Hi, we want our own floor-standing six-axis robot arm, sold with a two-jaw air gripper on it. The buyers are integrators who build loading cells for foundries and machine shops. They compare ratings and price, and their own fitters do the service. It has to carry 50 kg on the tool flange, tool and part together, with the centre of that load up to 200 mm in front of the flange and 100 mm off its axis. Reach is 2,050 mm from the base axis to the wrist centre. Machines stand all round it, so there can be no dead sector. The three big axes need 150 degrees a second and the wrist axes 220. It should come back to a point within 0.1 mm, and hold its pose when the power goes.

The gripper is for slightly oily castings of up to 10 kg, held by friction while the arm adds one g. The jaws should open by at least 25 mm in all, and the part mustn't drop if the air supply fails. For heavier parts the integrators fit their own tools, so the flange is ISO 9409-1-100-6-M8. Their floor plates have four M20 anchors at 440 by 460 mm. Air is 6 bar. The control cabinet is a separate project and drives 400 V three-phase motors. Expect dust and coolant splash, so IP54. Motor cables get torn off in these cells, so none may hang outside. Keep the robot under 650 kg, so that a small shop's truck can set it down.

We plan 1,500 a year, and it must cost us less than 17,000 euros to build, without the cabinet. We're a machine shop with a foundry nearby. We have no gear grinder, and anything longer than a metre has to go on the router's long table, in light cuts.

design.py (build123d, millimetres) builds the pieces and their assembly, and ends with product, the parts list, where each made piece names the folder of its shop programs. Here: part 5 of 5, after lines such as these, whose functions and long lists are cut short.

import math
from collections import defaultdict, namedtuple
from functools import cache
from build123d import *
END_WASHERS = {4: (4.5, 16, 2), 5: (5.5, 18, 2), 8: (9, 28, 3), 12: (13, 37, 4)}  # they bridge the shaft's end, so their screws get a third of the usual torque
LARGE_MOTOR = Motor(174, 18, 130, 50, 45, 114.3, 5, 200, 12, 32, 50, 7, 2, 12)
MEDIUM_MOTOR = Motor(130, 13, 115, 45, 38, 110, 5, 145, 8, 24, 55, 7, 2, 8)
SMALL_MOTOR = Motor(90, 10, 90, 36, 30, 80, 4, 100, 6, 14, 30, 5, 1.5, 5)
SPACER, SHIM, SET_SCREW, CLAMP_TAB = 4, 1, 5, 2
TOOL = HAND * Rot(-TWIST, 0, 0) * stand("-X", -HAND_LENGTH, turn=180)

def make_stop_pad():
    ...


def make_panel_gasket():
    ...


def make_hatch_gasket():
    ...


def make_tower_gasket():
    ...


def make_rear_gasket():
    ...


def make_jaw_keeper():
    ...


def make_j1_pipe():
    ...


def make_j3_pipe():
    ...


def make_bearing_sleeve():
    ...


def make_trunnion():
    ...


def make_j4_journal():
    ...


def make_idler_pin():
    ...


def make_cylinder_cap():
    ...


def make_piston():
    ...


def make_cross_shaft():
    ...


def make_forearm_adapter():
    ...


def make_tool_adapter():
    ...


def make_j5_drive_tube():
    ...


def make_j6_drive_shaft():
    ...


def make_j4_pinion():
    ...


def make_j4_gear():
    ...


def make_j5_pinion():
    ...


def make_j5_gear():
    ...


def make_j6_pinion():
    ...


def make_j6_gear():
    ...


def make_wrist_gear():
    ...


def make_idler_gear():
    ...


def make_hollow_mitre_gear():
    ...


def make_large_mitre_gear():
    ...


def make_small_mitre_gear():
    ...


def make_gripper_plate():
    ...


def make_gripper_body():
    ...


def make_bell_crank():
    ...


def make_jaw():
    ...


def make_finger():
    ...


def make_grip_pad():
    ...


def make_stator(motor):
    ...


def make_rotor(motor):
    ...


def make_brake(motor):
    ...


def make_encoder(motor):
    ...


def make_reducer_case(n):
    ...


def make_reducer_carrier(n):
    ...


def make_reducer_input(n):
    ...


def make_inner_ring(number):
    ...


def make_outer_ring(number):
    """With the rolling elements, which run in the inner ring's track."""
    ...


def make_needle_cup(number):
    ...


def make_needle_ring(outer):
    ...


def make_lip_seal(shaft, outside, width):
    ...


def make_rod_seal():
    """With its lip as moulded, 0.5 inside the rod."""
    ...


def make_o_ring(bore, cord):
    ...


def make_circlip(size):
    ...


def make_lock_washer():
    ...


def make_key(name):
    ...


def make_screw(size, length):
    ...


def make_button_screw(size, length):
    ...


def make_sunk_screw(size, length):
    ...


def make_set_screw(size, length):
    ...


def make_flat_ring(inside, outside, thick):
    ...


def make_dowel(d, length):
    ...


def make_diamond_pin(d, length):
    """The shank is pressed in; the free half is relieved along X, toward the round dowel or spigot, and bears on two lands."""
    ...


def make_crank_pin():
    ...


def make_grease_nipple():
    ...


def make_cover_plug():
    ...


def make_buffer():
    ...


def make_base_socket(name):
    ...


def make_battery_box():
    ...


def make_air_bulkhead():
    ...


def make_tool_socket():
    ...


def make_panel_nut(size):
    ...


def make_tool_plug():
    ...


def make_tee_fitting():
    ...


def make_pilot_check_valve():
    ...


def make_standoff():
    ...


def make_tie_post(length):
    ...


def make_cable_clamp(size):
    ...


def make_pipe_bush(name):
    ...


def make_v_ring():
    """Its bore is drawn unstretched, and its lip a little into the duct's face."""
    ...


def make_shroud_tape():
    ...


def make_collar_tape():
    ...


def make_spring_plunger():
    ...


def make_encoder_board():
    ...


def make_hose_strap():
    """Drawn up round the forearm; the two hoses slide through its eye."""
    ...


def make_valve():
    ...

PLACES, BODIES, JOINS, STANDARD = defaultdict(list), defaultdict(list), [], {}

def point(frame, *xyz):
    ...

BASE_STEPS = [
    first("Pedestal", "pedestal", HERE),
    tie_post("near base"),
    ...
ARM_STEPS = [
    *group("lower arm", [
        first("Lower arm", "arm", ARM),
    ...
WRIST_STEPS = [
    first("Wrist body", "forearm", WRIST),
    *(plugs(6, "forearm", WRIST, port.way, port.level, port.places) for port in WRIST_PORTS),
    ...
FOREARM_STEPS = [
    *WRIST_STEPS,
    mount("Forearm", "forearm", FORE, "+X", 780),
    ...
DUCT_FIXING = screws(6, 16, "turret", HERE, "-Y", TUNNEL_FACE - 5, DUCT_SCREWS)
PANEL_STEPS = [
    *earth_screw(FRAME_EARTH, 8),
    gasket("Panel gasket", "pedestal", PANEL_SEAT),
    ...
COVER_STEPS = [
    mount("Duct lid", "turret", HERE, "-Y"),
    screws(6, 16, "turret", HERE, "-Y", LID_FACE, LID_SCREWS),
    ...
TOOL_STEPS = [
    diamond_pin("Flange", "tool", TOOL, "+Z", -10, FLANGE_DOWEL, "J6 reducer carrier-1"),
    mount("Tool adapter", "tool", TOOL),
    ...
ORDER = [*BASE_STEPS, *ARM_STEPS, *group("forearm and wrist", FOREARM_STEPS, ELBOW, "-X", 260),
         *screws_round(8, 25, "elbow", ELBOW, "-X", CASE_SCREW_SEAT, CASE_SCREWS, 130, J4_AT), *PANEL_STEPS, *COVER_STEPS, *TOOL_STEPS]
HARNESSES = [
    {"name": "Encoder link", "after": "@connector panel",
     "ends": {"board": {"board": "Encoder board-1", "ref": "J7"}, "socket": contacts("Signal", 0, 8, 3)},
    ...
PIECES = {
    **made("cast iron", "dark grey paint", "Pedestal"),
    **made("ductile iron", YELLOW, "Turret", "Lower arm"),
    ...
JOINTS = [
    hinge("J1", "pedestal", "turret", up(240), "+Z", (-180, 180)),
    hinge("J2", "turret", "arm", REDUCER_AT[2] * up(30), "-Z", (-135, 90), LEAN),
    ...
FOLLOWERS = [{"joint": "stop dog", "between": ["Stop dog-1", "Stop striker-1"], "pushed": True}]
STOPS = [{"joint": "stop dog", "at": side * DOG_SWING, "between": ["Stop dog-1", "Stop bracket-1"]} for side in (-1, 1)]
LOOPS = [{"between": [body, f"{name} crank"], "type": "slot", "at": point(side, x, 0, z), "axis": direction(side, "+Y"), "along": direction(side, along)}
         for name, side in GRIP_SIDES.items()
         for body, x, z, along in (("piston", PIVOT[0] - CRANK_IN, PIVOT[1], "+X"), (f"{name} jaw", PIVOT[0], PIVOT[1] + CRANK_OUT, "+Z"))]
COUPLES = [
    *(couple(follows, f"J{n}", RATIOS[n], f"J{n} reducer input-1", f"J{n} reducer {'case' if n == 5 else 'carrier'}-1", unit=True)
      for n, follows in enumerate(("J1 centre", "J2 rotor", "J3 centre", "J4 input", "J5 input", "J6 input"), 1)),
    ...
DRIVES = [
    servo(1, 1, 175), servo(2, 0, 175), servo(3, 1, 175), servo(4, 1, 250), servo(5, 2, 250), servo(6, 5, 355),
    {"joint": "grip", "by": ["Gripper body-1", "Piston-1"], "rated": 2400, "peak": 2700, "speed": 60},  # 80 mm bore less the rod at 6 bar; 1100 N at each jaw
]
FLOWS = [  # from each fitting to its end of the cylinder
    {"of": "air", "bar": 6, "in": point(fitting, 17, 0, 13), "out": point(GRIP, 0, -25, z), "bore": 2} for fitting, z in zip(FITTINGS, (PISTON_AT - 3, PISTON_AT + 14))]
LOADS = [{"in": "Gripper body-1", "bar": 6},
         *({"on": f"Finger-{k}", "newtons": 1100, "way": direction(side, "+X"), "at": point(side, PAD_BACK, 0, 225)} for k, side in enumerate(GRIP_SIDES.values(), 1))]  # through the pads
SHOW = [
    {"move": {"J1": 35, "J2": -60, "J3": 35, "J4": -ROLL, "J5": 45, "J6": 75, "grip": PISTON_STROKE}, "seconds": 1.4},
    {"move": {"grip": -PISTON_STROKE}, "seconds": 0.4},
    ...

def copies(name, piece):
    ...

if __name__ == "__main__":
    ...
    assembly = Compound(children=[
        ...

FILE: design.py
        *copies("J4 pinion", make_j4_pinion()),  # J4 pinion
        *copies("J4 gear", make_j4_gear()),  # J4 gear
        *copies("J5 pinion", make_j5_pinion()),  # J5 pinion
        *copies("J5 gear", make_j5_gear()),  # J5 gear
        *copies("J6 pinion", make_j6_pinion()),  # J6 pinion
        *copies("J6 gear", make_j6_gear()),  # J6 gear
        *copies("Wrist gear", make_wrist_gear()),  # Wrist gear
        *copies("Idler gear", make_idler_gear()),  # Idler gear
        *copies("J1 pipe", make_j1_pipe()),  # J1 pipe
        *copies("J3 pipe", make_j3_pipe()),  # J3 pipe
        *copies("Trunnion", make_trunnion()),  # Trunnion
        *copies("J5 drive tube", make_j5_drive_tube()),  # J5 drive tube
        *copies("J6 drive shaft", make_j6_drive_shaft()),  # J6 drive shaft
        *copies("Cross shaft", make_cross_shaft()),  # Cross shaft
        *copies("Idler pin", make_idler_pin()),  # Idler pin
        *copies("J4 journal", make_j4_journal()),  # J4 journal
        *copies("Bell crank", make_bell_crank()),  # Bell crank
        *copies("Jaw", make_jaw()),  # Jaw
        *copies("Jaw keeper", make_jaw_keeper()),  # Jaw keeper
        *copies("Forearm adapter", make_forearm_adapter()),  # Forearm adapter
        *copies("Bearing sleeve", make_bearing_sleeve()),  # Bearing sleeve
        *copies("Tool adapter", make_tool_adapter()),  # Tool adapter
        *copies("Gripper plate", make_gripper_plate()),  # Gripper plate
        *copies("Cylinder cap", make_cylinder_cap()),  # Cylinder cap
        *copies("Finger", make_finger()),  # Finger
        *copies("Grip pad", make_grip_pad()),  # Grip pad
        *copies("Gripper body", make_gripper_body()),  # Gripper body
        *copies("Piston", make_piston()),  # Piston
        *copies("Stop pad", make_stop_pad()),  # Stop pad
        *copies("Panel gasket", make_panel_gasket()),  # Panel gasket
        *copies("Hatch gasket", make_hatch_gasket()),  # Hatch gasket
        *copies("Tower gasket", make_tower_gasket()),  # Tower gasket
        *copies("Rear gasket", make_rear_gasket()),  # Rear gasket
        *copies("Encoder board", make_encoder_board()),  # Encoder board
        *copies("Large motor stator", make_stator(LARGE_MOTOR)),  # Large motor stator
        *copies("Large motor rotor", make_rotor(LARGE_MOTOR)),  # Large motor rotor
        *copies("Large motor brake", make_brake(LARGE_MOTOR)),  # Large motor brake
        *copies("Large motor encoder", make_encoder(LARGE_MOTOR)),  # Large motor encoder
        *copies("Medium motor stator", make_stator(MEDIUM_MOTOR)),  # Medium motor stator
        *copies("Medium motor rotor", make_rotor(MEDIUM_MOTOR)),  # Medium motor rotor
        *copies("Medium motor brake", make_brake(MEDIUM_MOTOR)),  # Medium motor brake
        *copies("Medium motor encoder", make_encoder(MEDIUM_MOTOR)),  # Medium motor encoder
        *copies("Small motor stator", make_stator(SMALL_MOTOR)),  # Small motor stator
        *copies("Small motor rotor", make_rotor(SMALL_MOTOR)),  # Small motor rotor
        *copies("Small motor brake", make_brake(SMALL_MOTOR)),  # Small motor brake
        *copies("Small motor encoder", make_encoder(SMALL_MOTOR)),  # Small motor encoder
        *copies("J1 reducer case", make_reducer_case(1)),  # J1 reducer case
        *copies("J1 reducer carrier", make_reducer_carrier(1)),  # J1 reducer carrier
        *copies("J1 reducer input", make_reducer_input(1)),  # J1 reducer input
        *copies("J2 reducer case", make_reducer_case(2)),  # J2 reducer case
        *copies("J2 reducer carrier", make_reducer_carrier(2)),  # J2 reducer carrier
        *copies("J2 reducer input", make_reducer_input(2)),  # J2 reducer input
        *copies("J3 reducer case", make_reducer_case(3)),  # J3 reducer case
        *copies("J3 reducer carrier", make_reducer_carrier(3)),  # J3 reducer carrier
        *copies("J3 reducer input", make_reducer_input(3)),  # J3 reducer input
        *copies("J4 reducer case", make_reducer_case(4)),  # J4 reducer case
        *copies("J4 reducer carrier", make_reducer_carrier(4)),  # J4 reducer carrier
        *copies("J4 reducer input", make_reducer_input(4)),  # J4 reducer input
        *copies("J5 reducer case", make_reducer_case(5)),  # J5 reducer case
        *copies("J5 reducer carrier", make_reducer_carrier(5)),  # J5 reducer carrier
        *copies("J5 reducer input", make_reducer_input(5)),  # J5 reducer input
        *copies("J6 reducer case", make_reducer_case(6)),  # J6 reducer case
        *copies("J6 reducer carrier", make_reducer_carrier(6)),  # J6 reducer carrier
        *copies("J6 reducer input", make_reducer_input(6)),  # J6 reducer input
        *copies("Hollow mitre gear", make_hollow_mitre_gear()),  # Hollow mitre gear
        *copies("Large mitre gear", make_large_mitre_gear()),  # Large mitre gear
        *copies("Small mitre gear", make_small_mitre_gear()),  # Small mitre gear
        *copies("Key 4x4", make_key("J6 drive shaft")),  # Key 4x4
        *copies("Key 8x5", make_key("J5 drive tube")),  # Key 8x5
        *copies("Shaft spacer", make_flat_ring(12.1, 16, SPACER)),  # Shaft spacer
        *copies("Thrust shim", make_flat_ring(12.1, 14.5, SHIM)),  # Thrust shim
        *copies("Tube shim", make_flat_ring(30.1, 35, SHIM)),  # Tube shim
        *copies("End washer M4", make_flat_ring(*END_WASHERS[4])),  # End washer M4
        *copies("End washer M5", make_flat_ring(*END_WASHERS[5])),  # End washer M5
        *copies("End washer M8", make_flat_ring(*END_WASHERS[8])),  # End washer M8
        *copies("End washer M12", make_flat_ring(*END_WASHERS[12])),  # End washer M12
        *copies("Circlip", make_circlip(32)),  # Circlip
        *copies("Needle circlip", make_circlip(24)),  # Needle circlip
        *copies("Idler circlip", make_circlip(28)),  # Idler circlip
        *copies("Pin circlip", make_circlip(12)),  # Pin circlip
        *copies("Lock washer", make_lock_washer()),  # Lock washer
        *copies("Buffer", make_buffer()),  # Buffer
        *copies("Grease nipple", make_grease_nipple()),  # Grease nipple
        *copies("Cover plug", make_cover_plug()),  # Cover plug
        *copies("Tie post 20", make_tie_post(20)),  # Tie post 20
        *copies("Tie post 60", make_tie_post(60)),  # Tie post 60
        *copies("Cable clamp 15", make_cable_clamp(15)),  # Cable clamp 15
        *copies("Cable clamp 20", make_cable_clamp(20)),  # Cable clamp 20
        *copies("J1 pipe bush", make_pipe_bush("J1 pipe")),  # J1 pipe bush
        *copies("J3 pipe bush", make_pipe_bush("J3 pipe")),  # J3 pipe bush
        *copies("V-ring", make_v_ring()),  # V-ring
        *copies("Shroud tape", make_shroud_tape()),  # Shroud tape
        *copies("Collar tape", make_collar_tape()),  # Collar tape
        *copies("Spring plunger", make_spring_plunger()),  # Spring plunger
        *copies("Standoff", make_standoff()),  # Standoff
        *copies("Power socket", make_base_socket("Power socket")),  # Power socket
        *copies("Signal socket", make_base_socket("Signal socket")),  # Signal socket
        *copies("Battery box", make_battery_box()),  # Battery box
        *copies("Air bulkhead", make_air_bulkhead()),  # Air bulkhead
        *copies("Panel nut M14", make_panel_nut(14)),  # Panel nut M14
        *copies("Panel nut M24", make_panel_nut(24)),  # Panel nut M24
        *copies("Tool socket", make_tool_socket()),  # Tool socket
        *copies("Tool plug", make_tool_plug()),  # Tool plug
        *copies("Valve", make_valve()),  # Valve
        *copies("Tee fitting", make_tee_fitting()),  # Tee fitting
        *copies("Pilot check valve", make_pilot_check_valve()),  # Pilot check valve
        *copies("Hose strap", make_hose_strap()),  # Hose strap
        *copies("Flange dowel", make_dowel(8, 20)),  # Flange dowel
        *copies("Case dowel", make_dowel(10, 24)),  # Case dowel
        *copies("Flange diamond pin", make_diamond_pin(8, 20)),  # Flange diamond pin
        *copies("Case diamond pin", make_diamond_pin(10, 24)),  # Case diamond pin
        *copies("Crank pin", make_crank_pin()),  # Crank pin
        *copies("Rod seal", make_rod_seal()),  # Rod seal
        *copies("Bearing 6001 inner ring", make_inner_ring("6001")),  # Bearing 6001 inner ring
        *copies("Bearing 6001 outer ring", make_outer_ring("6001")),  # Bearing 6001 outer ring
        *copies("Bearing 6201 inner ring", make_inner_ring("6201")),  # Bearing 6201 inner ring
        *copies("Bearing 6201 outer ring", make_outer_ring("6201")),  # Bearing 6201 outer ring
        *copies("Bearing 6801 inner ring", make_inner_ring("6801")),  # Bearing 6801 inner ring
        *copies("Bearing 6801 outer ring", make_outer_ring("6801")),  # Bearing 6801 outer ring
        *copies("Bearing 6812 inner ring", make_inner_ring("6812")),  # Bearing 6812 inner ring
        *copies("Bearing 6812 outer ring", make_outer_ring("6812")),  # Bearing 6812 outer ring
        *copies("Bearing 6818 inner ring", make_inner_ring("6818")),  # Bearing 6818 inner ring
        *copies("Bearing 6818 outer ring", make_outer_ring("6818")),  # Bearing 6818 outer ring
        *copies("Bearing 6906 inner ring", make_inner_ring("6906")),  # Bearing 6906 inner ring
        *copies("Bearing 6906 outer ring", make_outer_ring("6906")),  # Bearing 6906 outer ring
        *copies("Bearing 6906-2RS inner ring", make_inner_ring("6906-2RS")),  # Bearing 6906-2RS inner ring
        *copies("Bearing 6906-2RS outer ring", make_outer_ring("6906-2RS")),  # Bearing 6906-2RS outer ring
        *copies("Bearing 6909 inner ring", make_inner_ring("6909")),  # Bearing 6909 inner ring
        *copies("Bearing 6909 outer ring", make_outer_ring("6909")),  # Bearing 6909 outer ring
        *copies("Bearing HK1412", make_needle_cup("HK1412")),  # Bearing HK1412
        *copies("Bearing HK1416-2RS", make_needle_cup("HK1416-2RS")),  # Bearing HK1416-2RS
        *copies("Bearing NA4901 inner ring", make_needle_ring(outer=False)),  # Bearing NA4901 inner ring
        *copies("Bearing NA4901 outer ring", make_needle_ring(outer=True)),  # Bearing NA4901 outer ring
        *copies("Bearing NKIA5901 inner ring", make_inner_ring("NKIA5901")),  # Bearing NKIA5901 inner ring
        *copies("Bearing NKIA5901 outer ring", make_outer_ring("NKIA5901")),  # Bearing NKIA5901 outer ring
        *copies("Bright screw M4x6", make_screw(4, 6)),  # Bright screw M4x6
        *copies("Bright screw M4x8", make_screw(4, 8)),  # Bright screw M4x8
        *copies("Bright screw M8x25", make_screw(8, 25)),  # Bright screw M8x25
        *copies("Button screw M6x16", make_button_screw(6, 16)),  # Button screw M6x16
        *copies("Button screw M8x8", make_button_screw(8, 8)),  # Button screw M8x8
        *copies("Lip seal 30x42x7", make_lip_seal(30, 42, 7)),  # Lip seal 30x42x7
        *copies("Lip seal 32x52x7", make_lip_seal(32, 52, 7)),  # Lip seal 32x52x7
        *copies("Lip seal 48x62x7", make_lip_seal(48, 62, 7)),  # Lip seal 48x62x7
        *copies("Lip seal 50x62x7", make_lip_seal(50, 62, 7)),  # Lip seal 50x62x7
        *copies("Lip seal 70x85x8", make_lip_seal(70, 85, 8)),  # Lip seal 70x85x8
        *copies("O-ring 75x3", make_o_ring(75, 3)),  # O-ring 75x3
        *copies("O-ring 76.5x2", make_o_ring(76.5, 2)),  # O-ring 76.5x2
        *copies("O-ring 80x1.5", make_o_ring(80, 1.5)),  # O-ring 80x1.5
        *copies("O-ring 82x2", make_o_ring(82, 2)),  # O-ring 82x2
        *copies("O-ring 110x2", make_o_ring(110, 2)),  # O-ring 110x2
        *copies("O-ring 114x2", make_o_ring(114, 2)),  # O-ring 114x2
        *copies("O-ring 135x2", make_o_ring(135, 2)),  # O-ring 135x2
        *copies("O-ring 160x2", make_o_ring(160, 2)),  # O-ring 160x2
        *copies("O-ring 204x2", make_o_ring(204, 2)),  # O-ring 204x2
        *copies("O-ring 274x2", make_o_ring(274, 2)),  # O-ring 274x2
        *copies("O-ring 275x2", make_o_ring(275, 2)),  # O-ring 275x2
        *copies("Screw M3x6", make_screw(3, 6)),  # Screw M3x6
        *copies("Screw M4x8", make_screw(4, 8)),  # Screw M4x8
        *copies("Screw M4x12", make_screw(4, 12)),  # Screw M4x12
        *copies("Screw M5x16", make_screw(5, 16)),  # Screw M5x16
        *copies("Screw M5x20", make_screw(5, 20)),  # Screw M5x20
        *copies("Screw M5x30", make_screw(5, 30)),  # Screw M5x30
        *copies("Screw M5x40", make_screw(5, 40)),  # Screw M5x40
        *copies("Screw M5x50", make_screw(5, 50)),  # Screw M5x50
        *copies("Screw M6x10", make_screw(6, 10)),  # Screw M6x10
        *copies("Screw M6x12", make_screw(6, 12)),  # Screw M6x12
        *copies("Screw M6x16", make_screw(6, 16)),  # Screw M6x16
        *copies("Screw M6x20", make_screw(6, 20)),  # Screw M6x20
        *copies("Screw M6x25", make_screw(6, 25)),  # Screw M6x25
        *copies("Screw M6x30", make_screw(6, 30)),  # Screw M6x30
        *copies("Screw M8x22", make_screw(8, 22)),  # Screw M8x22
        *copies("Screw M8x25", make_screw(8, 25)),  # Screw M8x25
        *copies("Screw M8x30", make_screw(8, 30)),  # Screw M8x30
        *copies("Screw M8x35", make_screw(8, 35)),  # Screw M8x35
        *copies("Screw M8x40", make_screw(8, 40)),  # Screw M8x40
        *copies("Screw M8x45", make_screw(8, 45)),  # Screw M8x45
        *copies("Screw M10x45", make_screw(10, 45)),  # Screw M10x45
        *copies("Screw M12x16", make_screw(12, 16)),  # Screw M12x16
        *copies("Screw M12x25", make_screw(12, 25)),  # Screw M12x25
        *copies("Screw M12x35", make_screw(12, 35)),  # Screw M12x35
        *copies("Screw M12x40", make_screw(12, 40)),  # Screw M12x40
        *copies("Screw M12x50", make_screw(12, 50)),  # Screw M12x50
        *copies("Screw M14x70", make_screw(14, 70)),  # Screw M14x70
        *copies("Screw M14x90", make_screw(14, 90)),  # Screw M14x90
        *copies("Screw M16x55", make_screw(16, 55)),  # Screw M16x55
        *copies("Set screw M3x5", make_set_screw(3, 5)),  # Set screw M3x5
        *copies("Set screw M6x6", make_set_screw(6, 6)),  # Set screw M6x6
        *copies("Set screw M8x8", make_set_screw(8, 8)),  # Set screw M8x8
        *copies("Set screw M10x10", make_set_screw(10, 10)),  # Set screw M10x10
        *copies("Set screw M16x16", make_set_screw(16, 16)),  # Set screw M16x16
        *copies("Sunk screw M4x12", make_sunk_screw(4, 12)),  # Sunk screw M4x12
    ])

    product = {
        "name": "Six-axis industrial robot, 50 kg, with parallel gripper",
        "yearly": 1500,
        "pieces": PIECES, "bodies": dict(BODIES), "joins": JOINS, "joints": JOINTS, "loops": LOOPS, "couples": COUPLES, "drives": DRIVES,
        "followers": FOLLOWERS, "stops": STOPS,
        "tools": [{"on": "J6 reducer carrier-1", "at": point(TOOL), "payload_kg": 50}],
        "harnesses": HARNESSES, "order": ORDER, "show": SHOW,
        "stands": False, "mounted": ["Pedestal-1"],
        "spec": {"grams": 569000,  # 560 kg, and 9 kg of gripper, adapter and valve
                 "ip": 54,
                 "flows": FLOWS, "loads": LOADS, "mates": [["J6 reducer carrier-1", "PCD 100"]]},
    }
